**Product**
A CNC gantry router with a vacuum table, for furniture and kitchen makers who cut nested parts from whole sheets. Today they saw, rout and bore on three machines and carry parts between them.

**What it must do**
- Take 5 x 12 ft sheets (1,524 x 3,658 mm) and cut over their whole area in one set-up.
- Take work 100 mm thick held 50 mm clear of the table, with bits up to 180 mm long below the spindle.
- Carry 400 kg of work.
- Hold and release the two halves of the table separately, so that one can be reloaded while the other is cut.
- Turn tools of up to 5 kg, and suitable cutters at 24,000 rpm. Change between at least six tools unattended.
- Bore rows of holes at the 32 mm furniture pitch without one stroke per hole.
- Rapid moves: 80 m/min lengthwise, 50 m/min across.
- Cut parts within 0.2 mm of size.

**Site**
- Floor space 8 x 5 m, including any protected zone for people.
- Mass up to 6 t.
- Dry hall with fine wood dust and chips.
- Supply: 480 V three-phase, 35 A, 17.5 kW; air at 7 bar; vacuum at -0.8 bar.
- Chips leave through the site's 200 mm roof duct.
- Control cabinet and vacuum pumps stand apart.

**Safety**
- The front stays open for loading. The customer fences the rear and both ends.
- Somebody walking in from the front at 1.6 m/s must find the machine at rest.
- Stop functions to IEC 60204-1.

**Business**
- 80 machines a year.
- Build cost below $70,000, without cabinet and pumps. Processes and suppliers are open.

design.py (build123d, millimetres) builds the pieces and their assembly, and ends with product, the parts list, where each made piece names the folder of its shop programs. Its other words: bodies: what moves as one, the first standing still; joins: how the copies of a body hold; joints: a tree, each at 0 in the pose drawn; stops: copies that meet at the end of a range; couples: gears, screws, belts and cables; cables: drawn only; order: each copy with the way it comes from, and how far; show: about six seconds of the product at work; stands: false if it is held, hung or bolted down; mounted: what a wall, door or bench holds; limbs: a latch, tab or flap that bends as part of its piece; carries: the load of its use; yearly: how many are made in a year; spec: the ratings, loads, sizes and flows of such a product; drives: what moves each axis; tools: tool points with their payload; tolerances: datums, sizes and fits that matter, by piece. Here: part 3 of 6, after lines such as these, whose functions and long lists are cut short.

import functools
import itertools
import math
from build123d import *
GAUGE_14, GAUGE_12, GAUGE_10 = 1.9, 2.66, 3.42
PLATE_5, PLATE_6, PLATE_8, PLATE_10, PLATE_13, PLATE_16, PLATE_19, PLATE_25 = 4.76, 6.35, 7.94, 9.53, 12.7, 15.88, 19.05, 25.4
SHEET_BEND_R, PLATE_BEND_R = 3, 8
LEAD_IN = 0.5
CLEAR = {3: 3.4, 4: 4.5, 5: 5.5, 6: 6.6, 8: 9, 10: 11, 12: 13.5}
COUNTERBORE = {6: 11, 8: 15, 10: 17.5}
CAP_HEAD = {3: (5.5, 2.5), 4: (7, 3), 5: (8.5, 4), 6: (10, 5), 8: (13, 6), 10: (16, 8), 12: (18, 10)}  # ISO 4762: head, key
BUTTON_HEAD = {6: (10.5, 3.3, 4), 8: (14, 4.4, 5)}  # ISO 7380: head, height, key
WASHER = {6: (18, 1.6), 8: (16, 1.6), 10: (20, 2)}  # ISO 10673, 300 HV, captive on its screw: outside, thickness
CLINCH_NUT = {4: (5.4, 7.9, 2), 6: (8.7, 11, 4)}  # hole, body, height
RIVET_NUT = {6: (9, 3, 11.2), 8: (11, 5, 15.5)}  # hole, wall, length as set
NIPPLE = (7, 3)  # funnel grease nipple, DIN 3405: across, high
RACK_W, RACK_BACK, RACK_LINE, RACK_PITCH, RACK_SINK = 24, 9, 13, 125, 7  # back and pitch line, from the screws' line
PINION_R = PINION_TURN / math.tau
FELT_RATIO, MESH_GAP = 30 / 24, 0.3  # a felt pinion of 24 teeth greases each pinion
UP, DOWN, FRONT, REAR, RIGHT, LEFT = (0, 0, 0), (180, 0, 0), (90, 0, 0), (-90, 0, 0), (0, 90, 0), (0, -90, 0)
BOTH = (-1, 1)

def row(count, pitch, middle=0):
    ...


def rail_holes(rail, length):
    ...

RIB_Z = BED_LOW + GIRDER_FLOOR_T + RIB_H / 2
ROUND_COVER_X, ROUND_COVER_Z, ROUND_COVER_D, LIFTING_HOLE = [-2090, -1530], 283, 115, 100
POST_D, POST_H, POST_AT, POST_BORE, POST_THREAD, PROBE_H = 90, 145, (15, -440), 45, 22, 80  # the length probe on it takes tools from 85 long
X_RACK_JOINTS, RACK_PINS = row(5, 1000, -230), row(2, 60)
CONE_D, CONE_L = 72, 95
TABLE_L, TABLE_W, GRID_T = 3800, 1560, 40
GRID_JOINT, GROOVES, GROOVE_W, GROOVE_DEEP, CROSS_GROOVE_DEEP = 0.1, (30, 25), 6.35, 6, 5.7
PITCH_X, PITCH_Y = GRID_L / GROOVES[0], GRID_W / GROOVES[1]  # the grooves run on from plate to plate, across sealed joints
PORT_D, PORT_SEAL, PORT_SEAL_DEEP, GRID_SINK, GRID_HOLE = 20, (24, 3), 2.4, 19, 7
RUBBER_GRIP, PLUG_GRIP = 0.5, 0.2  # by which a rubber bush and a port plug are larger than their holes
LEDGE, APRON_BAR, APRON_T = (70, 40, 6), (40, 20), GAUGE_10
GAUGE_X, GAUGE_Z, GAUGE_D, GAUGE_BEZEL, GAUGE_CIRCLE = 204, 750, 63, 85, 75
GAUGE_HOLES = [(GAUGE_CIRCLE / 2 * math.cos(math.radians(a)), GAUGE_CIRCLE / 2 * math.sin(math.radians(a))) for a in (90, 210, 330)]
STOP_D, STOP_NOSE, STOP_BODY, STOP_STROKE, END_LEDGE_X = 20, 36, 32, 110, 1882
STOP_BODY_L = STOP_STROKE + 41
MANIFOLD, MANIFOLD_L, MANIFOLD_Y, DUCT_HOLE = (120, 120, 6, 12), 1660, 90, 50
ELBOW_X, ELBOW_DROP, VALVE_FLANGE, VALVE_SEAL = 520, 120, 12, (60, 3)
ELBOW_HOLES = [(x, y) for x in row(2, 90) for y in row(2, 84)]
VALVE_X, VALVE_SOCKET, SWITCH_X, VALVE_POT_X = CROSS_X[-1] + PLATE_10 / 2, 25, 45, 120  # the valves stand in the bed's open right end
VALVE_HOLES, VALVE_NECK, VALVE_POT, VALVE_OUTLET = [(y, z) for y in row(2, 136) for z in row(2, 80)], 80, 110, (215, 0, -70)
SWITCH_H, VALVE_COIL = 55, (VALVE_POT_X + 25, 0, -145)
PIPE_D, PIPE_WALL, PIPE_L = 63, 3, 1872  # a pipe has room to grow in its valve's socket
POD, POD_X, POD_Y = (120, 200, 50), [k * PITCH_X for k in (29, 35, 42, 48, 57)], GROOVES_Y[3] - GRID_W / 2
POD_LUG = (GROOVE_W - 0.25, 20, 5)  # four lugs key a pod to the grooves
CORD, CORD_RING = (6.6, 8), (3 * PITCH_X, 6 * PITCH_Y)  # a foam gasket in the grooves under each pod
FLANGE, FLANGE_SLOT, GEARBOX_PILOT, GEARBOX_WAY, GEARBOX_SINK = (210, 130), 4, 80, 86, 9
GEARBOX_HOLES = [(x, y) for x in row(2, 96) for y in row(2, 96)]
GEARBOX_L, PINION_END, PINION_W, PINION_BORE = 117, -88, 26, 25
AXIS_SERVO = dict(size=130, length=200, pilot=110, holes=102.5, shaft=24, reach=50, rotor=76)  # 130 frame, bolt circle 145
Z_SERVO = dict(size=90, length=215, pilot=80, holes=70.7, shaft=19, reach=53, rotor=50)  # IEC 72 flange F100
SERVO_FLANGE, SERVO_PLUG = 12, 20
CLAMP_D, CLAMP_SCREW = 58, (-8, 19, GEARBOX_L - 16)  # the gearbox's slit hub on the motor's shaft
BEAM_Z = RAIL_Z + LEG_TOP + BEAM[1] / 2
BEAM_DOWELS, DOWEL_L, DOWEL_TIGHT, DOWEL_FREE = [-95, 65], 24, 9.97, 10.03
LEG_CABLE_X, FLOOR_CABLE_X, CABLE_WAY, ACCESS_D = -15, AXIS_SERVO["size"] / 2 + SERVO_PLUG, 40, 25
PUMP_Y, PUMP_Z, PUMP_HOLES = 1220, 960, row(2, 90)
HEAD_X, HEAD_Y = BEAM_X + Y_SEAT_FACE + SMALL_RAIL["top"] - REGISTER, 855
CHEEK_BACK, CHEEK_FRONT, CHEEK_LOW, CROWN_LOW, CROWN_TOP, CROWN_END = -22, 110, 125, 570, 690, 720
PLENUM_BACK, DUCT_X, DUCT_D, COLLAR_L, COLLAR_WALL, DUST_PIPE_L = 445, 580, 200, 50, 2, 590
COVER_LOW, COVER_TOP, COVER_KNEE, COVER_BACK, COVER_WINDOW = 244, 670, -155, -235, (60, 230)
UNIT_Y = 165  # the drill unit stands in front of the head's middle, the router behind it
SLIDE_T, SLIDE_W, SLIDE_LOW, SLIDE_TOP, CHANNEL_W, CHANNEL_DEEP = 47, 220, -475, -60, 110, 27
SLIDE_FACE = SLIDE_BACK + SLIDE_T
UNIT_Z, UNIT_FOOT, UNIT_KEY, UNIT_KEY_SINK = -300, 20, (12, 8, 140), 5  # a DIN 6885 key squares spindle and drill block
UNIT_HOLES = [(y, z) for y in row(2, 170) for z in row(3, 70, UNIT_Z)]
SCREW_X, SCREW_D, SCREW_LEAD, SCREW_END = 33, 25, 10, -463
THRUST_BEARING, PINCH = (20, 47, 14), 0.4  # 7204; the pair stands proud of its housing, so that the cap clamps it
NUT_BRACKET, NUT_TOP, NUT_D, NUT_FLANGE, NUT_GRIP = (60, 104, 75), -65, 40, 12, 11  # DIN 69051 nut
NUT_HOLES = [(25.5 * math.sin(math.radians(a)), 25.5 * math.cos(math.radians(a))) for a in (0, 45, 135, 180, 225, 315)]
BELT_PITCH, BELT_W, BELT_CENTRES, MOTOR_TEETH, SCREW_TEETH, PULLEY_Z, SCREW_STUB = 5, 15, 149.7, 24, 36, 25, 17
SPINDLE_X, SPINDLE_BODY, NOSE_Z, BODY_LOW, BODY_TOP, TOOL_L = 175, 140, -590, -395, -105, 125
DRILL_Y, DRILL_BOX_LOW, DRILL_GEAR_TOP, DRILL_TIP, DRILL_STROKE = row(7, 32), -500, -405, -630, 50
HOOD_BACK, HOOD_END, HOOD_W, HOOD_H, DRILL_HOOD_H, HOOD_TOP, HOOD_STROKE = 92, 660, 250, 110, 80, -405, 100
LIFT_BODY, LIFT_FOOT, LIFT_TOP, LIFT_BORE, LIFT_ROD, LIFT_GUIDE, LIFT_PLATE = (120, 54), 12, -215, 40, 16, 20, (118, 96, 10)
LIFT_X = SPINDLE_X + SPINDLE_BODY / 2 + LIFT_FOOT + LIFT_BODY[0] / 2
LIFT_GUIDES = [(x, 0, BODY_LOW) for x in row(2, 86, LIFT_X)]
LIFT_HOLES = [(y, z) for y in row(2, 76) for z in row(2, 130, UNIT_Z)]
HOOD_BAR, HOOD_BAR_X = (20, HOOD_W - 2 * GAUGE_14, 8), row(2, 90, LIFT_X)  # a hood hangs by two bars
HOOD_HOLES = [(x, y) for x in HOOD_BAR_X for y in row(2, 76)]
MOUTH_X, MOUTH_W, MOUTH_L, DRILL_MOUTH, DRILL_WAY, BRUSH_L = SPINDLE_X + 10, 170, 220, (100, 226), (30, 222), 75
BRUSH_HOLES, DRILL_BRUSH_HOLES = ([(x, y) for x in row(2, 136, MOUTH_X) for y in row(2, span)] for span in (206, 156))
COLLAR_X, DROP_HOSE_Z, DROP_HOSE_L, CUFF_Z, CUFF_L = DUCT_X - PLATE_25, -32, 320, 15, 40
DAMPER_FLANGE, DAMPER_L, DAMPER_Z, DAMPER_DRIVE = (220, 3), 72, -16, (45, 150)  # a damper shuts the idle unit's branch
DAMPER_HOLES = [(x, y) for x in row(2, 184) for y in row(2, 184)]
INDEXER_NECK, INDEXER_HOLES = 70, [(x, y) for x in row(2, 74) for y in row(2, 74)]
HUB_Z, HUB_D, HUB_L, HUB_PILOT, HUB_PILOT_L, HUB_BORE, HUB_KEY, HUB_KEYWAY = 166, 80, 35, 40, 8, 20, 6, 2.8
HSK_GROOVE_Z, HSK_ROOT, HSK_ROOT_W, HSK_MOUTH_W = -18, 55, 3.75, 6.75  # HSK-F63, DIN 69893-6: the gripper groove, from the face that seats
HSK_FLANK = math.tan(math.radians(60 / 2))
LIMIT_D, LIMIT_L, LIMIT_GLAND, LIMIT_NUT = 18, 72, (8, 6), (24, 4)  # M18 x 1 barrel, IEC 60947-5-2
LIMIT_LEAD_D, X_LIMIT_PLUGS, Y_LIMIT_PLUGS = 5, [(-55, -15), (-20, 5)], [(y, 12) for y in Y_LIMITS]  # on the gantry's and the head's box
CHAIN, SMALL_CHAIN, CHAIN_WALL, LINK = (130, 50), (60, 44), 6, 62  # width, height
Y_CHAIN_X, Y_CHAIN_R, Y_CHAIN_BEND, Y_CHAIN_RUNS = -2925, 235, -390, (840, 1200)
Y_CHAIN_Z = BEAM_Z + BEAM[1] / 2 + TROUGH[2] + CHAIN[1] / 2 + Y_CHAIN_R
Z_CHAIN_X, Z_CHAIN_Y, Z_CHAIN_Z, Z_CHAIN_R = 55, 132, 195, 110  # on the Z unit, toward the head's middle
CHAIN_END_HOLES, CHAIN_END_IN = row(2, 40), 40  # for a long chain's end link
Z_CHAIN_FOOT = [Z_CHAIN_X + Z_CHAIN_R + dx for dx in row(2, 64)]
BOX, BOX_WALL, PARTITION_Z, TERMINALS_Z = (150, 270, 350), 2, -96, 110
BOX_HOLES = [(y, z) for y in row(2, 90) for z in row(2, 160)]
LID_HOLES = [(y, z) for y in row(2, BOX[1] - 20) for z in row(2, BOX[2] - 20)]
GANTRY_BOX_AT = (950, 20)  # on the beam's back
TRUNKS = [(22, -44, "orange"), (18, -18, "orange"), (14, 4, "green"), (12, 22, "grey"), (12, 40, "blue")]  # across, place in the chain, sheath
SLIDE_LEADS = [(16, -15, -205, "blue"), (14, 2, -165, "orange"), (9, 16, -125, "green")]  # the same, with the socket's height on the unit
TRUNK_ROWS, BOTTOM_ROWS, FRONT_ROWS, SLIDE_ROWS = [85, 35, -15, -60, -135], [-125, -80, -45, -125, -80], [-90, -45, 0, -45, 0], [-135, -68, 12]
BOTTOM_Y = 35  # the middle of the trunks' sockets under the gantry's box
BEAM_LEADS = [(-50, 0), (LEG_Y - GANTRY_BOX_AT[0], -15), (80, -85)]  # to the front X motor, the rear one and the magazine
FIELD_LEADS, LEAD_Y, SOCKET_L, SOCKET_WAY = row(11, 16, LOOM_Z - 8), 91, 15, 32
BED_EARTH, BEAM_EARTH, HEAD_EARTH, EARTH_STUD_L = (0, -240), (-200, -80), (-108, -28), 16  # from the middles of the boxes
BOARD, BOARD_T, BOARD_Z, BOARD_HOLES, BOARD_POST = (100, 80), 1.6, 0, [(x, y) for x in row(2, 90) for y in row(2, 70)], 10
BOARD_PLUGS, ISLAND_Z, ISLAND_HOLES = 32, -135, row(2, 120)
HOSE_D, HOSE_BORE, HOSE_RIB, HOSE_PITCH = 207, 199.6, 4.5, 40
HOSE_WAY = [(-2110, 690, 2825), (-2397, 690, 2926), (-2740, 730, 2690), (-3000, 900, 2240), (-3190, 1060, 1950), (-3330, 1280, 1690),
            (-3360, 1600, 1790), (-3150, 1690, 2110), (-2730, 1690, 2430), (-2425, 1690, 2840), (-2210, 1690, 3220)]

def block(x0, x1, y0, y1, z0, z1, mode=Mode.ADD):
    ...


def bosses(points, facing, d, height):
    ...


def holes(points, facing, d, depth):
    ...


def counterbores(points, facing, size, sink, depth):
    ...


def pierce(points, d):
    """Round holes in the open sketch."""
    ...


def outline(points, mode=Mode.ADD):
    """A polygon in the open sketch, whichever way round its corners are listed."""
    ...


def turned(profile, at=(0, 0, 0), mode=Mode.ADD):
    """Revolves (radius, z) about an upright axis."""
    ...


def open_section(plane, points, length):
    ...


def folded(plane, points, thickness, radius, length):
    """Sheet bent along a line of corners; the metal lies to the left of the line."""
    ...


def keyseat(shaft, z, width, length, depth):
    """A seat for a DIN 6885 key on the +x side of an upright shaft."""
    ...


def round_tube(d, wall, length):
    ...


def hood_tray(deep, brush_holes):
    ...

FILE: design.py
def hood_lid(deep):
    folded(Plane.XZ, [(HOOD_END, -deep), (HOOD_END, 0), (HOOD_BACK, 0), (HOOD_BACK, -deep)], GAUGE_14, SHEET_BEND_R, HOOD_W)
    holes([(COLLAR_X, 0, 0)], UP, DUCT_D - 20, GAUGE_14)
    holes([(x, y, 0) for x, y in HOOD_HOLES], UP, CLEAR[6], GAUGE_14)


def make_hood_bar():
    with BuildPart() as bar:
        Box(*HOOD_BAR, align=(Align.CENTER, Align.CENTER, Align.MAX))
        holes([(0, y, 0) for _, y in HOOD_HOLES[:2]], UP, 6, HOOD_BAR[2])
    return bar.part


def make_router_hood_tray():
    with BuildPart() as tray:
        hood_tray(HOOD_H, BRUSH_HOLES)
        with BuildSketch(Plane((MOUTH_X, 0, -HOOD_H))):
            SlotOverall(MOUTH_L, MOUTH_W, rotation=90)
        extrude(amount=GAUGE_14, mode=Mode.SUBTRACT)
    return tray.part


def make_router_hood_lid():
    with BuildPart() as lid:
        hood_lid(HOOD_H)
        holes([(SPINDLE_X, 0, 0)], UP, 106, GAUGE_14)
    return lid.part


def make_drill_hood_tray():
    with BuildPart() as tray:
        hood_tray(DRILL_HOOD_H, DRILL_BRUSH_HOLES)
        with BuildSketch(Plane((MOUTH_X, 0, -DRILL_HOOD_H))):
            RectangleRounded(*DRILL_MOUTH, 15)
        extrude(amount=GAUGE_14, mode=Mode.SUBTRACT)
    return tray.part


def make_drill_hood_lid():
    with BuildPart() as lid:
        hood_lid(DRILL_HOOD_H)
        with BuildSketch(Plane((SPINDLE_X, 0, 0))):
            RectangleRounded(*DRILL_WAY, 10)
        extrude(amount=-GAUGE_14, mode=Mode.SUBTRACT)
    return lid.part


def make_valve_board():
    with BuildPart() as board:
        with BuildSketch():
            Rectangle(*BOARD)
            pierce(BOARD_HOLES, 3.2)
        extrude(amount=BOARD_T)
    return board.part


# ================================================================ bought: fasteners
def hexagon(across, z, height, mode=Mode.ADD):
    with BuildSketch(Plane.XY.offset(z)) as flats:
        RegularPolygon(across / 2, 6, major_radius=False)
    extrude(flats.sketch, height, mode=mode)


@functools.cache
def cap_screw(size, length):
    head, key = CAP_HEAD[size]
    with BuildPart() as screw:
        turned([(0, -length), (size / 2, -length), (size / 2, 0), (head / 2, 0), (head / 2, size), (0, size)])
        hexagon(key, size, -0.55 * size, Mode.SUBTRACT)
    return screw.part


@functools.cache
def button_screw(size, length):
    head, high, key = BUTTON_HEAD[size]
    with BuildPart() as screw:
        turned([(0, -length), (size / 2, -length), (size / 2, 0), (head / 2, 0), (0.45 * head, 0.45 * high), (0.62 * key, high), (0, high)])
        hexagon(key, high, -0.6 * high, Mode.SUBTRACT)
    return screw.part

@functools.cache
def washer_screw(size, length):
    outside, thick = WASHER[size]
    with BuildPart() as screw:
        with Locations((0, 0, thick)):
            add(cap_screw(size, length))
        bosses([(0, 0, 0)], UP, outside, thick)
    return screw.part


def set_screw(size, length):
    with BuildPart() as screw:
        bosses([(0, 0, 0)], DOWN, size, length)
        hexagon(size / 2, 0, -size / 2, Mode.SUBTRACT)
    return screw.part


def wood_screw(size, length):
    with BuildPart() as screw:
        turned([(0, -length), (size / 2, 6 - length), (size / 2, -size / 2), (size, 0), (0, 0)])
    return screw.part


def thin_nut(size, across, height):
    with BuildPart() as nut:
        hexagon(across, 0, height)
        Hole(size / 2)
    return nut.part


def clinch_nut(size):
    hole, body, high = CLINCH_NUT[size]
    with BuildPart() as nut:
        turned([(size / 2, -0.9), (hole / 2, -0.9), (hole / 2, 0), (body / 2, 0), (body / 2, high), (size / 2, high)])
    return nut.part


def rivet_nut(size):
    # As set, with its collar behind the wall. Its small head, which is drawn flush into the hole's mouth, is left out
    hole, wall, length = RIVET_NUT[size]
    r, collar, neck, start = hole / 2, hole / 2 + 1.5, size / 2 + 0.6, size + 0.5 - length
    with BuildPart() as nut:
        turned([(neck, 0), (r, 0), (r, -wall), (collar, -wall), (collar, -wall - 1.5), (r, -wall - 1.5), (r, -length), (size / 2, -length),
                (size / 2, start), (neck, start)])
    return nut.part


def make_bearing_lock_nut():
    with BuildPart() as nut:
        add(round_tube(32, 6, 10))
        with PolarLocations(16, 4):
            Box(4, 4, 20, mode=Mode.SUBTRACT)
    return nut.part


def make_earth_stud():
    with BuildPart() as stud:
        turned([(0, -9), (3, -9), (3, 0), (7, 0), (7, 1.5), (3, 1.5), (3, EARTH_STUD_L), (0, EARTH_STUD_L)])
        hexagon(10, 1.5, 10)
    return stud.part


def make_grease_nipple():
    with BuildPart() as nipple:
        hexagon(NIPPLE[0], 0, NIPPLE[1])
        bosses([(0, 0, 0)], DOWN, 6, 6)
        Hole(1)
    return nipple.part


def make_cable_grommet():
    r = (CABLE_WAY + RUBBER_GRIP) / 2
    with BuildPart() as bush:
        turned([(7.5, -3), (r + 4, -3), (r + 4, 0), (r, 0), (r, 5), (r - 1, 6), (7.5, 6)])
    return bush.part


def parallel_key(width, height, length):
    with BuildPart() as key:
        with BuildSketch():
            SlotOverall(length, width)
        extrude(amount=height)
        chamfer(key.faces().sort_by(Axis.Z)[0].edges() + key.faces().sort_by(Axis.Z)[-1].edges(), 0.3)
    return key.part


def make_dowel():
    with BuildPart() as pin:
        bosses([(0, 0, 0)], UP, 10, DOWEL_L)
        chamfer(pin.edges().filter_by(GeomType.CIRCLE), 1)
    return pin.part


def o_ring(bore, cord):
    with BuildPart() as ring:
        Torus((bore + cord) / 2, cord / 2)
    return ring.part


def rubber_buffer(size, stud):
    with BuildPart() as buffer:
        bosses([(0, 0, 0)], UP, *size)
        bosses([(0, 0, 0)], DOWN, stud, 12)
    return buffer.part


def make_x_buffer():
    r = CONE_D / 2
    with BuildPart() as cone:
        with BuildSketch(Plane.XZ):
            with BuildLine():
                Polyline((8, CONE_L), (0, CONE_L), (0, -22), (6, -22), (6, 0), (r, 0), (r, 12))
                RadiusArc((8, CONE_L), (r, 12), 170)
            make_face()
        revolve(axis=Axis.Z)
    return cone.part


def make_round_cover():
    r, wall = LIFTING_HOLE / 2, PLATE_10
    with BuildPart() as plug:
        turned([(0, -9), (r - 26, -9), (r - 6, 3), (ROUND_COVER_D / 2 - 3, 3), (ROUND_COVER_D / 2, 0), (r - 0.1, 0), (r - 0.1, -wall), (r + 0.5, -wall),
                (r - 0.6, -wall - 6), (r - 1.5, -wall - 6), (r - 1.5, 1.5), (r - 5.5, 1.5), (r - 25.5, -10.5), (0, -10.5)])
    return plug.part


# ================================================================ bought: guides and drives
def rail_section(rail, length, play, mode=Mode.ADD):
    half, waist, high = rail["width"] / 2 + play, 0.36 * rail["width"] + play, rail["height"]
    flank = [(half, 0), (half, 0.45 * high), (waist, 0.58 * high), (waist, 0.68 * high), (half, 0.8 * high), (half, high + play)]
    with BuildSketch(Plane.YZ) as section:
        outline(flank + [(-y, z) for y, z in flank[::-1]])
    extrude(section.sketch, length / 2, both=True, mode=mode)


def rail_strip(rail, length):
    """Spring strip that clips over the screws."""
    flank = [(0, 0), (0, -3), (0.7, -3), (0.7, -2.7), (0.3, -2.7), (0.3, -0.3)]
    with BuildPart() as strip:
        open_section(Plane.YZ, [(side * (rail["strip"] / 2 - y), rail["height"] + z) for side in BOTH for y, z in flank[::side]], length)
    return strip.part


def profile_rail(rail, length):
    top, edge = rail["height"], rail["strip"] / 2
    mouths = [(x, 0, top) for x in rail_holes(rail, length)]
    with BuildPart() as bar:
        rail_section(rail, length, 0)
        holes(mouths, UP, rail["hole"], top)
        holes(mouths, UP, rail["bore"], rail["sink"])
        add(rail_strip(rail, length), mode=Mode.SUBTRACT)
        for side in BOTH:
            block(*row(2, length), side * edge, side * (edge + 1), top - 3, top, Mode.SUBTRACT)
    return bar.part


def block_holes(rail):
    return [(x, y, rail["top"]) for x in row(2, rail["holes"]) for y in row(2, rail["holes"])]


def rail_block(rail):
    with BuildPart() as carriage:
        block(*row(2, rail["steel"]), *row(2, rail["block"]), rail["gap"], rail["top"])
        block(*row(2, rail["length"]), *row(2, rail["block"] - 2), rail["gap"], rail["top"] - 2)  # end caps with wipers
        for side, facing in zip(BOTH, (LEFT, RIGHT)):  # grease nipples, which the gun's nozzle reaches along the rail
            bosses([(side * rail["length"] / 2, 0, rail["top"] - 9)], facing, *NIPPLE)
        rail_section(rail, rail["length"], 0.05, Mode.SUBTRACT)
        holes(block_holes(rail), UP, rail["thread"], rail["deep"])
    return carriage.part


def rack(length, screws, joints):
    """Drawn to its pitch line; it comes in lengths of a metre, each with a pin hole at its ends, which are butted with a tooth gauge."""
    with BuildPart() as bar:
        block(-length / 2, length / 2, -RACK_LINE, RACK_BACK, 0, RACK_W)
        counterbores([(x, 0, RACK_W) for x in screws], UP, 6, RACK_SINK, RACK_W)
        for x in joints:
            block(*row(2, 1, x), -RACK_LINE, RACK_BACK, RACK_W - LEAD_IN, RACK_W, Mode.SUBTRACT)
            holes([(x + dx, 0, RACK_W) for dx in RACK_PINS], UP, 5.7, RACK_W)
    return bar.part


def make_pinion():
    with BuildPart() as wheel:
        bosses([(0, 0, PINION_END)], UP, 2 * (PINION_R - MESH_GAP), PINION_W)  # drawn at its pitch circle
        chamfer(wheel.edges().filter_by(GeomType.CIRCLE), 1)
        holes([(0, 0, PINION_END)], DOWN, PINION_BORE, PINION_W)
        block(0, PINION_BORE / 2 + 3.3, -4, 4, PINION_END, PINION_END + PINION_W, Mode.SUBTRACT)
    return wheel.part


FELT_LOW = PINION_END + PLATE_16 + PLATE_19


def make_felt_pinion():
    with BuildPart() as wheel:
        bosses([(0, 0, FELT_LOW + 3.2)], UP, 2 * PINION_R / FELT_RATIO, PINION_W - 3.4)  # drawn at its pitch circle
        Hole(6.05)
    return wheel.part


def make_felt_axle():
    top = FELT_LOW + PINION_W
    with BuildPart() as axle:
        turned([(0, FELT_LOW), (9, FELT_LOW), (9, FELT_LOW + 3), (6, FELT_LOW + 3), (6, top), (4, top), (4, 14), (0, 14)])
        hexagon(17, 0, top)
        bosses([(0, 0, top / 2)], LEFT, NIPPLE[0], 18)  # the nipple that feeds the felt through the axle
    return axle.part


def servo_holes(servo):
    return [(x, y) for x in row(2, servo["holes"]) for y in row(2, servo["holes"])]


def make_gearbox_housing():
    with BuildPart() as case:
        turned([(0, -55), (35, -55), (35, -14), (GEARBOX_PILOT / 2 - 0.02, -14), (GEARBOX_PILOT / 2 - 0.02, 0), (50, 0), (50, GEARBOX_L), (0, GEARBOX_L)])
        for z, size, thick in ((0, 120, 14), (GEARBOX_L - 35, AXIS_SERVO["size"], 35)):
            with BuildSketch(Plane.XY.offset(z)):
                RectangleRounded(size, size, 10)
            extrude(amount=thick)
        turned([(0, -55), (16.05, -55), (16.05, 9.9), (40, 9.9), (40, 40.1), (20.05, 40.1), (20.05, GEARBOX_L - 28), (34, GEARBOX_L - 28),
                (34, GEARBOX_L - 4), (55, GEARBOX_L - 4), (55, GEARBOX_L), (0, GEARBOX_L)], mode=Mode.SUBTRACT)
        holes([CLAMP_SCREW], RIGHT, 13, 70)  # the key's way to the clamp screw
        holes([(x, y, 0) for x, y in GEARBOX_HOLES], DOWN, 8, 14)
        holes([(x, y, GEARBOX_L) for x, y in servo_holes(AXIS_SERVO)], UP, 8, 22)
    return case.part


def make_gearbox_output():
    shoulder = PINION_END + PINION_W
    with BuildPart() as shaft:
        turned([(0, PINION_END), (PINION_BORE / 2 + 0.015, PINION_END), (PINION_BORE / 2 + 0.015, shoulder), (16, shoulder), (16, 10), (38, 10), (38, 40), (0, 40)])
        keyseat(PINION_BORE, PINION_END + PINION_W / 2, 8, 20, 4)
    return shaft.part


def make_gearbox_input():
    x, y, z = CLAMP_SCREW
    with BuildPart() as hub:
        turned([(0, 40.2), (20, 40.2), (20, z - 10), (CLAMP_D / 2, z - 10), (CLAMP_D / 2, z + 10), (0, z + 10)])
        holes([(0, 0, GEARBOX_L)], UP, AXIS_SERVO["shaft"], AXIS_SERVO["reach"] + 2)
        block(-1, 1, 0, CLAMP_D, GEARBOX_L - AXIS_SERVO["reach"], GEARBOX_L, Mode.SUBTRACT)
        holes([CLAMP_SCREW], LEFT, 6, CLAMP_D)
        holes([CLAMP_SCREW], LEFT, CLEAR[6], -x)
        holes([CLAMP_SCREW], RIGHT, COUNTERBORE[6], CLAMP_D)
    return hub.part


def servo_stator(servo, hole):
    """Origin on the flange's face; the shaft points down, the plug stands on the +x side and looks down too."""
    size, length, gap, shaft = servo["size"], servo["length"], servo["rotor"] / 2 + 0.6, servo["shaft"] / 2 + 0.05
    with BuildPart() as case:
        with BuildSketch():
            RectangleRounded(size, size, 8)
        extrude(amount=length)
        with BuildSketch(Plane.XY.offset(SERVO_FLANGE)):
            with Locations(*[(1.15 * x, 1.15 * y) for x, y in servo_holes(servo)]):
                RectangleRounded(0.27 * size, 0.27 * size, 6)
        extrude(amount=length, mode=Mode.SUBTRACT)
        bosses([(0, 0, 0)], DOWN, servo["pilot"] - 0.04, 3)
        bosses([(0, 0, length)], UP, 0.7 * size, 14)  # encoder cap
        block(size / 2, size / 2 + SERVO_PLUG + 12, -13, 13, length - 34, length - 8)
        bosses([(size / 2 + SERVO_PLUG, 0, length - 34)], DOWN, 22, 16)  # M23 plug
        turned([(0, -3), (shaft, -3), (shaft, 24.9), (gap, 24.9), (gap, length - 54.9), (shaft, length - 54.9), (shaft, length - 9), (0, length - 9)], mode=Mode.SUBTRACT)
        holes([(x, y, 0) for x, y in servo_holes(servo)], DOWN, hole, SERVO_FLANGE)
    return case.part


def servo_rotor(servo):
    shaft, rotor, length = servo["shaft"] / 2, servo["rotor"] / 2, servo["length"]
    turned([(0, -servo["reach"]), (shaft, -servo["reach"]), (shaft, 25), (rotor, 25), (rotor, length - 55), (shaft, length - 55), (shaft, length - 10), (0, length - 10)])


def make_axis_servo_rotor():
    with BuildPart() as rotor:
        servo_rotor(AXIS_SERVO)
    return rotor.part


def make_z_servo_rotor():
    with BuildPart() as rotor:
        servo_rotor(Z_SERVO)
        keyseat(Z_SERVO["shaft"], -PULLEY_Z - 14, 6, 20, 3.5)
    return rotor.part


def make_ball_screw():
    shoulder, journal, stub = PINCH - 2 * THRUST_BEARING[2], THRUST_BEARING[0] / 2, SCREW_STUB / 2
    with BuildPart() as screw:
        turned([(0, SCREW_END), (SCREW_D / 2, SCREW_END), (SCREW_D / 2, shoulder), (journal, shoulder), (journal, PULLEY_Z), (stub, PULLEY_Z),
                (stub, PULLEY_Z + 28), (0, PULLEY_Z + 28)])
        keyseat(SCREW_STUB, PULLEY_Z + 14, 5, 20, 3)
    return screw.part


def make_ball_nut():
    with BuildPart() as nut:
        with BuildSketch():
            Circle(31)
            Rectangle(48, 62, mode=Mode.INTERSECT)
            pierce(NUT_HOLES, CLEAR[6])
        extrude(amount=-NUT_FLANGE)
        bosses([(0, 0, 0)], UP, NUT_D - 0.04, 73)
        Hole(SCREW_D / 2 + 0.2)
    return nut.part


def pulley_radius(teeth):
    return teeth * BELT_PITCH / math.tau - 0.57


def pulley(teeth, bore, key, keyway):
    """Drawn over its teeth. The set screw stands opposite the key."""
    r = pulley_radius(teeth)
    with BuildPart() as wheel:
        turned([(bore / 2, 0), (r + 3, 0), (r + 3, 1.5), (r, 1.5), (r, 18.5), (r + 3, 18.5), (r + 3, 20), (17, 20), (17, 30), (bore / 2, 30)])
        block(0, bore / 2 + keyway, -key / 2, key / 2, 0, 30, Mode.SUBTRACT)
        holes([(-17, 0, 25)], LEFT, 5, 12)
    return wheel.part


def make_z_belt():
    small, large = pulley_radius(MOTOR_TEETH), pulley_radius(SCREW_TEETH)
    lean = math.asin((large - small) / BELT_CENTRES)
    with BuildPart() as belt:
        with BuildSketch():
            for back, mode in ((1.7, Mode.ADD), (0, Mode.SUBTRACT)):
                a = (-BELT_CENTRES - (small + back) * math.sin(lean), (small + back) * math.cos(lean))
                b = (-(large + back) * math.sin(lean), (large + back) * math.cos(lean))
                with BuildLine():
                    Line(a, b)
                    ThreePointArc(b, (large + back, 0), (b[0], -b[1]))
                    Line((b[0], -b[1]), (a[0], -a[1]))
                    ThreePointArc((a[0], -a[1]), (-BELT_CENTRES - small - back, 0), a)
                make_face(mode=mode)
        extrude(amount=BELT_W / 2, both=True)
    return belt.part


# ================================================================ bought: working units
def unit_body(side):
    """What spindle and drill block share: the foot, the finned motor and the sockets that look toward the head's middle."""
    half = SPINDLE_BODY / 2
    block(SLIDE_FACE, SLIDE_FACE + UNIT_FOOT, -98, 98, BODY_LOW, -205)
    block(SLIDE_FACE, SLIDE_FACE + 3.3, *row(2, UNIT_KEY[0] + 0.03), BODY_LOW, BODY_TOP, Mode.SUBTRACT)
    block(SPINDLE_X - half, SPINDLE_X + half, -half, half, BODY_LOW, BODY_TOP)
    for x in row(5, 22, SPINDLE_X):
        block(x - 4, x + 4, -side * half, -side * (half - 6), BODY_LOW + 20, BODY_TOP, Mode.SUBTRACT)
    for d, _, z, _ in SLIDE_LEADS:
        bosses([(Z_CHAIN_X + Z_CHAIN_R, side * half, z)], REAR if side > 0 else FRONT, d + 6, 10)
    holes([(SLIDE_FACE + UNIT_FOOT, y, z) for y, z in UNIT_HOLES], RIGHT, CLEAR[8], UNIT_FOOT)


def make_spindle_housing():
    axis = (SPINDLE_X, 0, 0)
    with BuildPart() as case:
        unit_body(-1)
        turned([(0, NOSE_Z + 4), (42, NOSE_Z + 4), (50, NOSE_Z + 14), (50, BODY_LOW), (0, BODY_LOW)], axis)
        turned([(0, BODY_TOP), (60, BODY_TOP), (60, -25), (52, -15), (0, -15)], axis)  # release cylinder and fan
        turned([(0, NOSE_Z), (32.55, NOSE_Z), (32.55, -360.1), (40.6, -360.1), (40.6, -169.9), (20.05, -169.9), (20.05, -119), (0, -119)], axis, Mode.SUBTRACT)
        holes([(SPINDLE_X + SPINDLE_BODY / 2, y, z) for y, z in LIFT_HOLES], RIGHT, 6, 14)
    return case.part


def make_spindle_rotor():
    """The HSK-F63 socket, with the six fingers of the drawbar's gripper caught behind the holder's shoulder."""
    with BuildPart() as shaft:
        turned([(19, NOSE_Z), (32.5, NOSE_Z), (32.5, -360), (40, -360), (40, -170), (20, -170), (20, -120), (0, -120), (0, NOSE_Z + 30),
                (11.8, NOSE_Z + 30), (11.8, NOSE_Z + 6), (12.6, NOSE_Z + 6), (13.6, NOSE_Z + 12), (13, NOSE_Z + 12), (13, NOSE_Z + 30), (17.5, NOSE_Z + 30)])
        with Locations((0, 0, NOSE_Z + 15)):
            with PolarLocations(12.5, 6):
                Box(5, 2, 28, mode=Mode.SUBTRACT)
    return shaft.part


def make_tool_holder():
    flank = [(31.5, HSK_MOUTH_W / 2), (31.5 - (HSK_MOUTH_W - HSK_ROOT_W) / 2 / HSK_FLANK, HSK_ROOT_W / 2), (HSK_ROOT / 2, HSK_ROOT_W / 2)]
    groove = [(r, HSK_GROOVE_Z + side * z) for side in (1, -1) for r, z in flank[::side]]
    with BuildPart() as holder:
        turned([(0, 0), (15, 0), (15, 12), (13.05, 12), (13.05, 25), (17.75, 25), (19, 0), (31.5, 0), *groove,
                (31.5, -26), (22.5, -26), (22.5, -50), (31.5, -50), (31.5, -70), (26, -75), (8, -75), (8, -35), (0, -35)])
    return holder.part


def make_cutter():
    with BuildPart() as bit:
        bosses([(0, 0, -TOOL_L)], UP, 16.02, TOOL_L - 35)
        for side in BOTH:  # two straight flutes
            block(0, side * 9, side * 2.5, side * 9, -TOOL_L, -TOOL_L + 42, Mode.SUBTRACT)
    return bit.part


def make_drill_gearbox():
    front, top = SPINDLE_X + SPINDLE_BODY / 2, DRILL_GEAR_TOP
    with BuildPart() as case:
        unit_body(1)
        block(SPINDLE_X - SPINDLE_BODY / 2, front, -120, 120, DRILL_BOX_LOW, BODY_LOW)
        block(front, LIFT_X + LIFT_PLATE[0] / 2, *row(2, LIFT_PLATE[1]), DRILL_BOX_LOW, DRILL_BOX_LOW + LIFT_PLATE[2])
        for y in row(len(DRILL_Y), 18):  # each drill's valve
            block(front, front + 18, y - 8, y + 8, -260, -180)
        block(SPINDLE_X - 17, SPINDLE_X + 17, -113, 113, top - 20.1, top + 0.1, Mode.SUBTRACT)
        holes([(SPINDLE_X, y, DRILL_BOX_LOW) for y in DRILL_Y], DOWN, 26.1, 80)
        turned([(0, top), (10.05, top), (10.05, -360.1), (35.6, -360.1), (35.6, -179.9), (0, -179.9)], (SPINDLE_X, 0, 0), Mode.SUBTRACT)
        holes([(x, y, DRILL_BOX_LOW) for x, y in HOOD_HOLES], DOWN, CLEAR[6], LIFT_PLATE[2])
    return case.part


def make_drill_gear():
    """Helical, of the other hand than its neighbours, and drawn at its pitch circle. Its sleeve is the cylinder of a drill's piston, and turns the drill by a hexagon."""
    top = DRILL_GEAR_TOP
    with BuildPart() as sleeve:
        turned([(0, DRILL_BOX_LOW), (13, DRILL_BOX_LOW), (13, top - 20), (15.9, top - 20), (15.9, top), (0, top)])
        holes([(0, 0, top - 5)], UP, 20, DRILL_STROKE + 10)
        hexagon(12.1, DRILL_BOX_LOW, DRILL_STROKE, Mode.SUBTRACT)
    return sleeve.part


def make_drill_spindle():
    """With its piston, and an 8 mm dowel drill."""
    tip, piston = DRILL_TIP, DRILL_GEAR_TOP - 15
    with BuildPart() as shaft:
        turned([(0, tip), (4, tip + 3), (4, tip + 45), (5, tip + 45), (5, tip + 50), (9, tip + 50), (9, DRILL_BOX_LOW - 1), (0, DRILL_BOX_LOW - 1)])
        hexagon(12, piston, DRILL_BOX_LOW - 1 - piston)
        bosses([(0, 0, piston)], UP, 19.9, 10)
    return shaft.part


def make_drill_motor_rotor():
    with BuildPart() as rotor:
        turned([(0, DRILL_GEAR_TOP), (10, DRILL_GEAR_TOP), (10, -360), (35, -360), (35, -180), (0, -180)])
    return rotor.part


def make_hood_cylinder():
    back, high = SPINDLE_X + SPINDLE_BODY / 2, LIFT_TOP - BODY_LOW
    with BuildPart() as body:
        block(*row(2, LIFT_BODY[0], LIFT_X), *row(2, LIFT_BODY[1]), BODY_LOW, LIFT_TOP)
        block(back, back + LIFT_FOOT, -47, 47, BODY_LOW, LIFT_TOP)
        holes(LIFT_GUIDES, DOWN, LIFT_GUIDE + 0.1, high)
        holes([(LIFT_X, 0, BODY_LOW)], DOWN, LIFT_ROD + 0.1, high / 2)
        holes([(LIFT_X, 0, -253)], UP, LIFT_BORE, HOOD_STROKE + 12)
        holes([(back, y, z) for y, z in LIFT_HOLES], LEFT, CLEAR[6], LIFT_FOOT)
    return body.part


def make_hood_cylinder_rod():
    with BuildPart() as rod:
        block(*row(2, LIFT_PLATE[0], LIFT_X), *row(2, LIFT_PLATE[1]), HOOD_TOP, BODY_LOW)
        bosses(LIFT_GUIDES, UP, LIFT_GUIDE, LIFT_TOP - BODY_LOW + HOOD_STROKE)
        bosses([(LIFT_X, 0, BODY_LOW)], UP, LIFT_ROD, 140)
        bosses([(LIFT_X, 0, -265)], UP, LIFT_BORE - 0.1, 10)
        holes([(x, y, BODY_LOW) for x, y in HOOD_HOLES], UP, CLEAR[6], LIFT_PLATE[2])
    return rod.part


def make_brush():
    with BuildPart() as ring:
        block(*row(2, MOUTH_W + 16, MOUTH_X), *row(2, MOUTH_L + 16), -4, 0)
        for rim, mode in ((6, Mode.ADD), (1, Mode.SUBTRACT)):
            with BuildSketch(Plane((MOUTH_X, 0, 0))):
                SlotOverall(MOUTH_L + 2 * rim, MOUTH_W + 2 * rim, rotation=90)
            extrude(amount=-BRUSH_L, mode=mode)
        holes([(x, y, 0) for x, y in BRUSH_HOLES], UP, CLEAR[4], 4)
    return ring.part


def make_drill_brush():
    with BuildPart() as skirt:
        block(*row(2, 156, MOUTH_X), *row(2, HOOD_W - 10), -4, 0)
        for rim, mode in ((5, Mode.ADD), (0, Mode.SUBTRACT)):
            with BuildSketch(Plane((MOUTH_X, 0, 0))):
                RectangleRounded(*(size + 2 * rim for size in DRILL_MOUTH), 15 + rim)
            extrude(amount=-BRUSH_L, mode=mode)
        holes([(x, y, 0) for x, y in DRILL_BRUSH_HOLES], UP, CLEAR[4], 4)
    return skirt.part


def make_magazine_motor():
    with BuildPart() as case:
        block(-45, 45, -45, 45, -190, 0)
        bosses([(0, 0, 0)], UP, INDEXER_NECK, HUB_Z - 4)
        bosses([(-45, 0, -150)], LEFT, 18, SOCKET_L)
        turned([(0, -20.1), (30, -20.1), (30, -4.9), (13.05, -4.9), (13.05, HUB_Z), (0, HUB_Z)], mode=Mode.SUBTRACT)
        holes([(x, y, 0) for x, y in INDEXER_HOLES], UP, 6, 14)
    return case.part


def make_magazine_motor_shaft():
    top = HUB_Z + HUB_L + HUB_PILOT_L - 1
    with BuildPart() as shaft:
        turned([(0, -20), (29, -20), (29, -5), (13, -5), (13, HUB_Z), (HUB_BORE / 2 - 0.01, HUB_Z), (HUB_BORE / 2 - 0.01, top), (0, top)])
        keyseat(HUB_BORE, HUB_Z + 16, HUB_KEY, 20, 3.5)
        holes([(0, 0, top)], UP, 8, 20)
    return shaft.part


def make_length_probe():
    with BuildPart() as probe:
        turned([(0, -18), (10, -18), (10, 0), (40, 0), (40, 12), (24, 14), (24, PROBE_H - 8), (48, PROBE_H - 6), (48, PROBE_H), (0, PROBE_H)])
    return probe.part


def make_grease_pump():
    with BuildPart() as pump:
        block(0, 6, -56, 56, -70, 40)
        block(6, 72, -35, 35, -70, 40)
        bosses([(38, 0, 40)], UP, 56, 75)
        holes([(6, y, 0) for y in PUMP_HOLES], RIGHT, CLEAR[6], 6)
    return pump.part


# ================================================================ bought: table fittings
def make_stop_cylinder():
    nose, body, pin = STOP_NOSE / 2, STOP_BODY / 2, STOP_D / 2 + 0.05
    with BuildPart() as case:
        turned([(0, -STOP_BODY_L), (body, -STOP_BODY_L), (body, -LEDGE[2]), (nose, -LEDGE[2]), (nose, 0), (nose + 3, 0), (nose + 3, 3), (pin, 3),
                (pin, -25), (12.5, -25), (12.5, -35 - STOP_STROKE), (0, -35 - STOP_STROKE)])
    return case.part


def make_stop_pin():
    with BuildPart() as pin:
        turned([(0, 0), (STOP_D / 2 - 1, 0), (STOP_D / 2, -1), (STOP_D / 2, -25 - STOP_STROKE), (12.45, -25 - STOP_STROKE),
                (12.45, -35 - STOP_STROKE), (0, -35 - STOP_STROKE)])
    return pin.part


def make_vacuum_elbow():
    with BuildPart() as elbow:
        block(-55, 55, -50, 50, -VALVE_FLANGE, 0)
        bosses([(0, 0, 0)], DOWN, 76, ELBOW_DROP + 40)
        bosses([(0, 0, -ELBOW_DROP)], RIGHT, PIPE_D + 9, 75)
        holes([(0, 0, 0)], UP, 56, ELBOW_DROP + 28)
        holes([(0, 0, 0)], UP, VALVE_SEAL[0] + 2 * VALVE_SEAL[1], PORT_SEAL_DEEP)
        holes([(75, 0, -ELBOW_DROP)], RIGHT, PIPE_D + 0.1, 35)
        holes([(75, 0, -ELBOW_DROP)], RIGHT, DUCT_HOLE, 75)
        holes([(x, y, 0) for x, y in ELBOW_HOLES], UP, CLEAR[6], VALVE_FLANGE)
    return elbow.part


def make_vacuum_valve():
    """The pipe pushes into the neck; the strainer lifts out under the lid. To release the work, the valve shuts the pump off and opens the table to the vent."""
    pot, half = (VALVE_POT_X, 0, 0), VALVE_NECK / 2
    with BuildPart() as valve:
        block(0, VALVE_FLANGE, -80, 80, -55, 55)
        block(0, VALVE_POT_X, -half, half, -half, half)
        turned([(0, -115), (VALVE_POT / 2, -115), (VALVE_POT / 2, 70), (VALVE_POT / 2 + 5, 70), (VALVE_POT / 2 + 5, 90), (0, 90)], pot)
        bosses([VALVE_OUTLET], LEFT, PIPE_D, 70)  # for the pump's hose
        bosses([(VALVE_POT_X, 0, 15)], RIGHT, 50, 105)  # the vent's silencer
        block(*row(2, 50, VALVE_POT_X), -25, 25, -170, -115)  # coils
        holes([(0, 0, 0)], LEFT, PIPE_D - 0.04, VALVE_SOCKET)
        holes([(0, 0, 0)], LEFT, DUCT_HOLE, VALVE_POT_X)
        holes([(VALVE_POT_X, 0, 70)], UP, VALVE_POT - 12, 175)
        holes([VALVE_OUTLET], RIGHT, DUCT_HOLE, 70)
        holes([(SWITCH_X, 0, half)], UP, 10, half)
        holes([(0, y, z) for y, z in VALVE_HOLES], LEFT, CLEAR[6], VALVE_FLANGE)
    return valve.part


def make_vacuum_switch():
    with BuildPart() as switch:
        bosses([(0, 0, 0)], DOWN, 10, 8)
        hexagon(24, 0, 20)
        bosses([(0, 0, 0)], UP, 22, SWITCH_H)
    return switch.part


def make_gauge_case():
    with BuildPart() as case:
        turned([(0, -34), (5, -34), (5, -26), (GAUGE_D / 2, -26), (GAUGE_D / 2, 0), (GAUGE_BEZEL / 2, 0), (GAUGE_BEZEL / 2, 3), (33, 3), (31, 7),
                (26, 7), (26, 4), (27, 4), (27, 2), (1, 2), (1, 6), (0, 6)])
        with BuildSketch(Plane.XY.offset(5)):  # the pointer
            Circle(4)
            outline([(-8, 5), (15, -15), (-5, 8)])
        extrude(amount=1)
        holes([(x, y, 3) for x, y in GAUGE_HOLES], UP, CLEAR[3], 3)
    return case.part


def make_gauge_dial():
    with BuildPart() as dial:
        bosses([(0, 0, 2)], UP, 54, 2)
        holes([(0, 0, 4)], UP, 3, 2)
        with Locations((0, 0, 4)):
            with PolarLocations(22, 11, -45, 270, endpoint=True):
                Box(6, 1, 1, mode=Mode.SUBTRACT)
    return dial.part


def make_gauge_fitting():
    with BuildPart() as fitting:
        hexagon(14, 0, 14)
        bosses([(0, 0, 0)], DOWN, 10, 8)
    return fitting.part


def make_selector_switch():
    with BuildPart() as switch:
        turned([(0, -40), (9, -40), (9, -16), (11, -16), (11, 0), (15, 0), (14, 8), (0, 8)])
        block(-4, 4, -13, 13, 8, 18)
    return switch.part


def port_plug():
    """Its wings lie on the floor of a groove, so that the vacuum can't draw it in; a screwdriver in the groove lifts it by their ends."""
    bosses([(0, 0, -1)], DOWN, PORT_D + PLUG_GRIP, 13)
    block(-15, 15, -3, 3, -GROOVE_DEEP, -1)
    block(-21, 21, -3, 3, 2 - GROOVE_DEEP, -1)


def make_port_plug():
    with BuildPart() as plug:
        port_plug()
        holes([(0, 0, -14)], DOWN, 14, 7)
    return plug.part


def make_hose_plug():
    with BuildPart() as plug:
        port_plug()
        bosses([(0, 0, -1)], UP, 16, 23)
        holes([(0, 0, -18)], DOWN, 10, 37)
        holes([(8, -2, 14)], RIGHT, 6, 16)
    return plug.part


def make_gasket_cord():
    with BuildPart() as ring:
        with BuildSketch():
            RectangleRounded(CORD_RING[0] + CORD[0], CORD_RING[1] + CORD[0], CORD[0] / 2)
            Rectangle(CORD_RING[0] - CORD[0], CORD_RING[1] - CORD[0], mode=Mode.SUBTRACT)
        extrude(amount=CORD[1])
    return ring.part


def make_middle_cord():
    """Shuts the long grooves between the table's halves."""
    with BuildPart() as cord:
        Box(6, TABLE_W, CORD[1], align=(Align.CENTER, Align.CENTER, Align.MIN))
    return cord.part


def make_vacuum_pod():
    with BuildPart() as pod:
        with BuildSketch():
            RectangleRounded(POD[0], POD[1], 10)
        extrude(amount=POD[2])
        with BuildSketch(Plane.XY.offset(POD[2])):
            RectangleRounded(POD[0] - 20, POD[1] - 20, 6)
        extrude(amount=-2, mode=Mode.SUBTRACT)
        Hole(6)
        with Locations(*[(x, 0, 0) for x in row(2, PITCH_X)], *[Location((0, y, 0), (0, 0, 90)) for y in row(2, 4 * PITCH_Y)]):
            Box(*POD_LUG, align=(Align.CENTER, Align.CENTER, Align.MAX))
    return pod.part


# ================================================================ bought: dust
def make_damper_case():
    (size, thick), (half, reach) = DAMPER_FLANGE, DAMPER_DRIVE
    with BuildPart() as case:
        block(*row(2, size), *row(2, size), -thick, 0)
        bosses([(0, 0, 0)], DOWN, DUCT_D, DAMPER_L)
        block(-half, half, 0, reach, DROP_HOSE_Z + 2, 0)  # the actuator
        holes([(0, 0, 0)], UP, DUCT_D - 2 * COLLAR_WALL, DAMPER_L)
        holes([(0, -DUCT_D / 2, DAMPER_Z)], FRONT, 8.1, DUCT_D + 30)
        holes([(x, y, 0) for x, y in DAMPER_HOLES], UP, CLEAR[6], thick)
    return case.part


def make_damper_disc():
    with BuildPart() as disc:
        Cylinder(DUCT_D / 2 - COLLAR_WALL - 0.5, 2)
        bosses([(0, -DUCT_D / 2, 0)], REAR, 8, DUCT_D + 29.9)
    return disc.part

def make_drop_hose():
    ribs = round(DROP_HOSE_L / HOSE_PITCH)
    skin = [(HOSE_D / 2 + HOSE_RIB * (k % 2), -20 - k * (DROP_HOSE_L - 20) / (2 * ribs)) for k in range(2 * ribs + 1)]
    with BuildPart() as hose:
        turned([(HOSE_BORE / 2, -DROP_HOSE_L), (HOSE_BORE / 2, 0), (HOSE_D / 2, 0), *skin])
    return hose.part


def make_hose_clip():
    with BuildPart() as clip:
        add(round_tube(HOSE_D + 2, 1, 12))
        block(-14, 14, -HOSE_D / 2 - 12, -HOSE_D / 2 - 0.3, 0, 12)
    return clip.part


def make_dust_pipe():
    r, lead = DUCT_D / 2 + 0.8, 135
    with BuildPart() as seam:  # one turn of the lock seam
        with BuildLine():
            Helix(lead, lead, r)
        with BuildSketch(Plane.XZ):
            with Locations((r + 1, 0)):
                Rectangle(3, 8)
        sweep(is_frenet=True)
    with BuildPart() as pipe:
        add(round_tube(2 * r, 0.8, DUST_PIPE_L))
        with Locations(*[Location((0, 0, z), (0, 0, 90)) for z in row(4, lead, (DUST_PIPE_L - lead) / 2)]):
            add(seam.part)
    return pipe.part


def make_blast_gate():
    with BuildPart() as gate:
        turned([(0, -40), (DUCT_D / 2, -40), (DUCT_D / 2, 40), (0, 40)])
        block(-165, 118, -112, 112, 0, 16)
        block(118, 165, -25, 25, 6, 10)  # the slide's handle
        Hole(DUCT_D / 2 - 3)
    return gate.part


HOSE_START = (HEAD_X + DUCT_X, HEAD_Y - UNIT_Y, BEAM_Z + CROWN_TOP + DUST_PIPE_L + 16)
HOSE_HEADING = (Vector(HOSE_WAY[-1]) - Vector(HOSE_WAY[-2])).normalized()


def hose_skin(corners, d, rib):
    """Short bends at the corners, and between them straights that rise to a rib; gives the faces and the rims at both ends."""
    ways = [(b - a).normalized() for a, b in zip(corners, corners[1:])]
    plane, faces = Plane.XY, []
    for corner, way, onward in zip(corners[1:], ways, [*ways[1:], None]):
        turn = way.get_angle(onward) if onward else 0
        back = 2 + 0.55 * d * math.tan(math.radians(turn / 2)) if onward else 0
        length = (corner - plane.origin).length - back
        flank = [(d / 2, 0, 0), *[(d / 2 + rib * length / HOSE_PITCH, 0, length / 2)] * bool(rib and faces), (d / 2, 0, length)]
        faces += [plane * Face.revolve(Edge.make_line(a, b), 360, Axis.Z) for a, b in zip(flank, flank[1:])]
        plane = plane.offset(length)
        if onward:
            normal = way.cross(onward).normalized()
            pivot = Axis(plane.origin + normal.cross(way) * back / math.tan(math.radians(turn / 2)), normal)
            faces.append(Face.revolve(Edge.make_circle(d / 2, plane), turn, pivot))
            plane = Plane(corner + onward * back, plane.x_dir.rotate(Axis((0, 0, 0), normal), turn), onward)
    return faces, [Wire.make_circle(d / 2, end) for end in (Plane.XY, plane)]


def make_dust_hose():
    way = Edge.make_spline([(0, 0, 36), *(Vector(p) - Vector(HOSE_START) for p in HOSE_WAY)], [(0, 0, 1), HOSE_HEADING], scale=False)
    ribs = round(way.length / HOSE_PITCH)
    corners = [Vector(), *(way.position_at(k / ribs) for k in range(ribs + 1))]
    (outside, rims), (inside, mouths) = hose_skin(corners, HOSE_D, HOSE_RIB), hose_skin(corners, HOSE_BORE, 0)
    return Solid(Shell([*outside, *inside, *(Face(rim, [mouth]) for rim, mouth in zip(rims, mouths))]))


# ================================================================ bought: electrics
def cable_chain(size, radius, lower, upper):
    # A closed chain, bent about y at the origin, its runs toward -x. The links are drawn as one stiff piece
    width, height = size
    with BuildPart() as chain:
        for inset, mode in ((0, Mode.ADD), (CHAIN_WALL, Mode.SUBTRACT)):
            half = height / 2 - inset
            with BuildSketch(Plane.XZ):
                Circle(radius + half)
                Circle(radius - half, mode=Mode.SUBTRACT)
                Rectangle(2 * radius, 4 * radius, align=(Align.MAX, Align.CENTER), mode=Mode.SUBTRACT)
                for z, run in ((-radius, lower), (radius, upper)):
                    with Locations((0, z)):
                        Rectangle(run, 2 * half, align=(Align.MAX, Align.CENTER))
            extrude(amount=width / 2 - inset, both=True, mode=mode)
        with BuildSketch(Plane.XZ):  # the joints between the links
            for r in row(2, height, radius):
                with Locations(*[(-x, side * r) for side, run in zip(BOTH, (lower, upper)) for x in range(LINK, round(run) - 10, LINK)]):
                    Rectangle(5, 5)
                with PolarLocations(r, round(math.pi * radius / LINK), -80, 160, endpoint=True):
                    Rectangle(5, 5)
        extrude(amount=width / 2, both=True, mode=Mode.SUBTRACT)
    return chain.part


Z_CHAIN_DROP = Z_CHAIN_Z - SLIDE_TOP - PLATE_6


def make_z_chain():
    with BuildPart() as chain:
        add(cable_chain(SMALL_CHAIN, Z_CHAIN_R, Z_CHAIN_DROP, 180))
        for side, x in zip(BOTH, Z_CHAIN_FOOT):
            z = Z_CHAIN_X - x
            block(-Z_CHAIN_DROP, 6 - Z_CHAIN_DROP, -20, 20, z - side * 9, z + side * 11)
            holes([(-Z_CHAIN_DROP, 0, z)], LEFT, CLEAR[6], 6)
    return chain.part


def make_strain_relief():
    with BuildPart() as insert:
        with BuildSketch():
            RectangleRounded(*(size - 2 * CHAIN_WALL + RUBBER_GRIP for size in SMALL_CHAIN[::-1]), 4)
            for d, at, _, _ in SLIDE_LEADS:
                pierce([(0, -at)], d)
        extrude(amount=PLATE_6 / 2, both=True)
    return insert.part


def make_limit_switch():
    with BuildPart() as switch:
        bosses([(0, 0, 0)], UP, LIMIT_D, LIMIT_L)
        chamfer(switch.edges().filter_by(GeomType.CIRCLE), LEAD_IN)
        bosses([(0, 0, LIMIT_L)], UP, *LIMIT_GLAND)
    return switch.part


BASE_SOCKETS = ([((-BOX[0] / 2 - at, BOX[1] / 2, z), REAR, d) for (d, at, _), z in zip(TRUNKS, TRUNK_ROWS)]
                + [((-55 - 40 * (k % 2), -BOX[1] / 2, z - RIB_Z), FRONT, 8) for k, z in enumerate(FIELD_LEADS)])
AIR_INLET, STOP_SOCKETS = ((-45, BOX[1] / 2, ISLAND_Z), REAR, 12), [((-45, -BOX[1] / 2, z), FRONT, 8) for z in row(2, 30, ISLAND_Z)]
GANTRY_SOCKETS = ([((x, BOTTOM_Y + at, -BOX[2] / 2), DOWN, d) for (d, at, _), x in zip(TRUNKS, BOTTOM_ROWS)]
                  + [((-BOX[0] / 2 + at, -BOX[1] / 2, Y_CHAIN_Z - Y_CHAIN_R - BEAM_Z - GANTRY_BOX_AT[1] + z), FRONT, d) for (d, at, _), z in zip(TRUNKS, FRONT_ROWS)]
                  + [((0, y, z), RIGHT, 15) for y, z in BEAM_LEADS])
HEAD_SOCKETS = ([((Y_CHAIN_X - HEAD_X - COVER_BACK + at, BOX[1] / 2, z), REAR, d) for (d, at, _), z in zip(TRUNKS, TRUNK_ROWS)]
                + [((0, side * (LEAD_Y + at), z), RIGHT, d) for side in BOTH for (d, at, _, _), z in zip(SLIDE_LEADS, SLIDE_ROWS)]
                + [((0, side * 85, 50), RIGHT, 10) for side in BOTH] + [((0, 85, -25), RIGHT, 15)])
X_LIMIT_SOCKETS = [((x, y, -BOX[2] / 2), DOWN, 8) for x, y in X_LIMIT_PLUGS]
Y_LIMIT_SOCKETS = [((0, y, z), RIGHT, 8) for y, z in Y_LIMIT_PLUGS]
DAMPER_SOCKET = ((0, -111, ISLAND_Z), RIGHT, 6)
EARTH_SOCKETS = [((-60, BED_EARTH[0], -BOX[2] / 2), DOWN, 6), ((-60, -BOX[1] / 2, BEAM_EARTH[1]), FRONT, 6), ((0, *HEAD_EARTH), RIGHT, 6)]
BOARD_POSTS = [(-BOX_WALL - BOARD_POST, -x, BOARD_Z + y) for x, y in BOARD_HOLES]
ISLAND_POSTS = [(-BOX_WALL - BOARD_POST, y, ISLAND_Z) for y in ISLAND_HOLES]


def tapped_posts(posts, size):
    bosses(posts, RIGHT, 2 * size, BOARD_POST)
    holes(posts, LEFT, size, BOARD_POST - 1)


def junction_box(sockets):
    """A steel terminal box with its keyed sockets wired through; the origin is the middle of its back."""
    deep, wide, high = BOX
    block(-deep, 0, -wide / 2, wide / 2, -high / 2, high / 2)
    block(-deep, -BOX_WALL, *row(2, wide - 2 * BOX_WALL), *row(2, high - 2 * BOX_WALL), Mode.SUBTRACT)
    for y, z in LID_HOLES:
        block(-deep, 12 - deep, y - 9, y + 9, z - 9, z + 9)
    block(-50, -BOX_WALL, -55, 55, TERMINALS_Z, TERMINALS_Z + 50)  # terminal rail
    for at, facing, d in sockets:
        bosses([at], facing, round(1.6 * d), SOCKET_L)
    holes([(0, y, z) for y, z in BOX_HOLES], RIGHT, 7, BOX_WALL)
    holes([(-deep, y, z) for y, z in LID_HOLES], LEFT, 6, 12)


def air_compartment():
    """Valves and air lines lie under a sealed partition, apart from the terminals; their room is vented and drained."""
    block(-BOX[0], 0, *row(2, BOX[1]), *row(2, BOX_WALL, PARTITION_Z))
    holes([(-40, 0, PARTITION_Z + BOX_WALL / 2)], UP, 6, BOX_WALL)  # the gland of the coils' lead
    bosses([(-110, 60, -BOX[2] / 2)], DOWN, 24, 20)  # exhaust
    holes([(-110, 60, BOX_WALL - BOX[2] / 2)], UP, 18, 20 + BOX_WALL)
    tapped_posts(ISLAND_POSTS, 4)


def make_connection_box():
    with BuildPart() as box:
        junction_box([*BASE_SOCKETS, AIR_INLET, *STOP_SOCKETS, EARTH_SOCKETS[0]])
        air_compartment()
        for y in row(3, 75):  # heavy connectors for the cabinet's leads
            block(-130, -20, y - 22, y + 22, BOX[2] / 2, BOX[2] / 2 + 28)
    return box.part


def make_gantry_junction_box():
    with BuildPart() as box:
        junction_box([*GANTRY_SOCKETS, *X_LIMIT_SOCKETS, EARTH_SOCKETS[1]])
    return box.part


def make_head_junction_box():
    with BuildPart() as box:
        junction_box([*HEAD_SOCKETS, *Y_LIMIT_SOCKETS, DAMPER_SOCKET, EARTH_SOCKETS[2]])
        air_compartment()
        tapped_posts(BOARD_POSTS, 3)
        end = Y_CHAIN_BEND + Y_CHAIN_RUNS[1] - CHAIN_END_IN - HEAD_Y
        holes([(Y_CHAIN_X - HEAD_X - COVER_BACK, end + y, BOX[2] / 2) for y in CHAIN_END_HOLES], UP, CLEAR[6], BOX_WALL)
    return box.part


def make_box_lid():
    with BuildPart() as lid:
        block(-BOX[0] - BOX_WALL, -BOX[0], *row(2, BOX[1]), *row(2, BOX[2]))
        holes([(-BOX[0], y, z) for y, z in LID_HOLES], RIGHT, CLEAR[6], BOX_WALL)
    return lid.part


def valve_island(valves):
    with BuildPart() as island:
        block(-10, 0, -66, 66, -28, 28)
        for y in row(valves, 27):
            block(-60, -10, y - 12, y + 12, -28, 28)
        holes([(0, y, 0) for y in ISLAND_HOLES], RIGHT, CLEAR[4], 10)
    return island.part
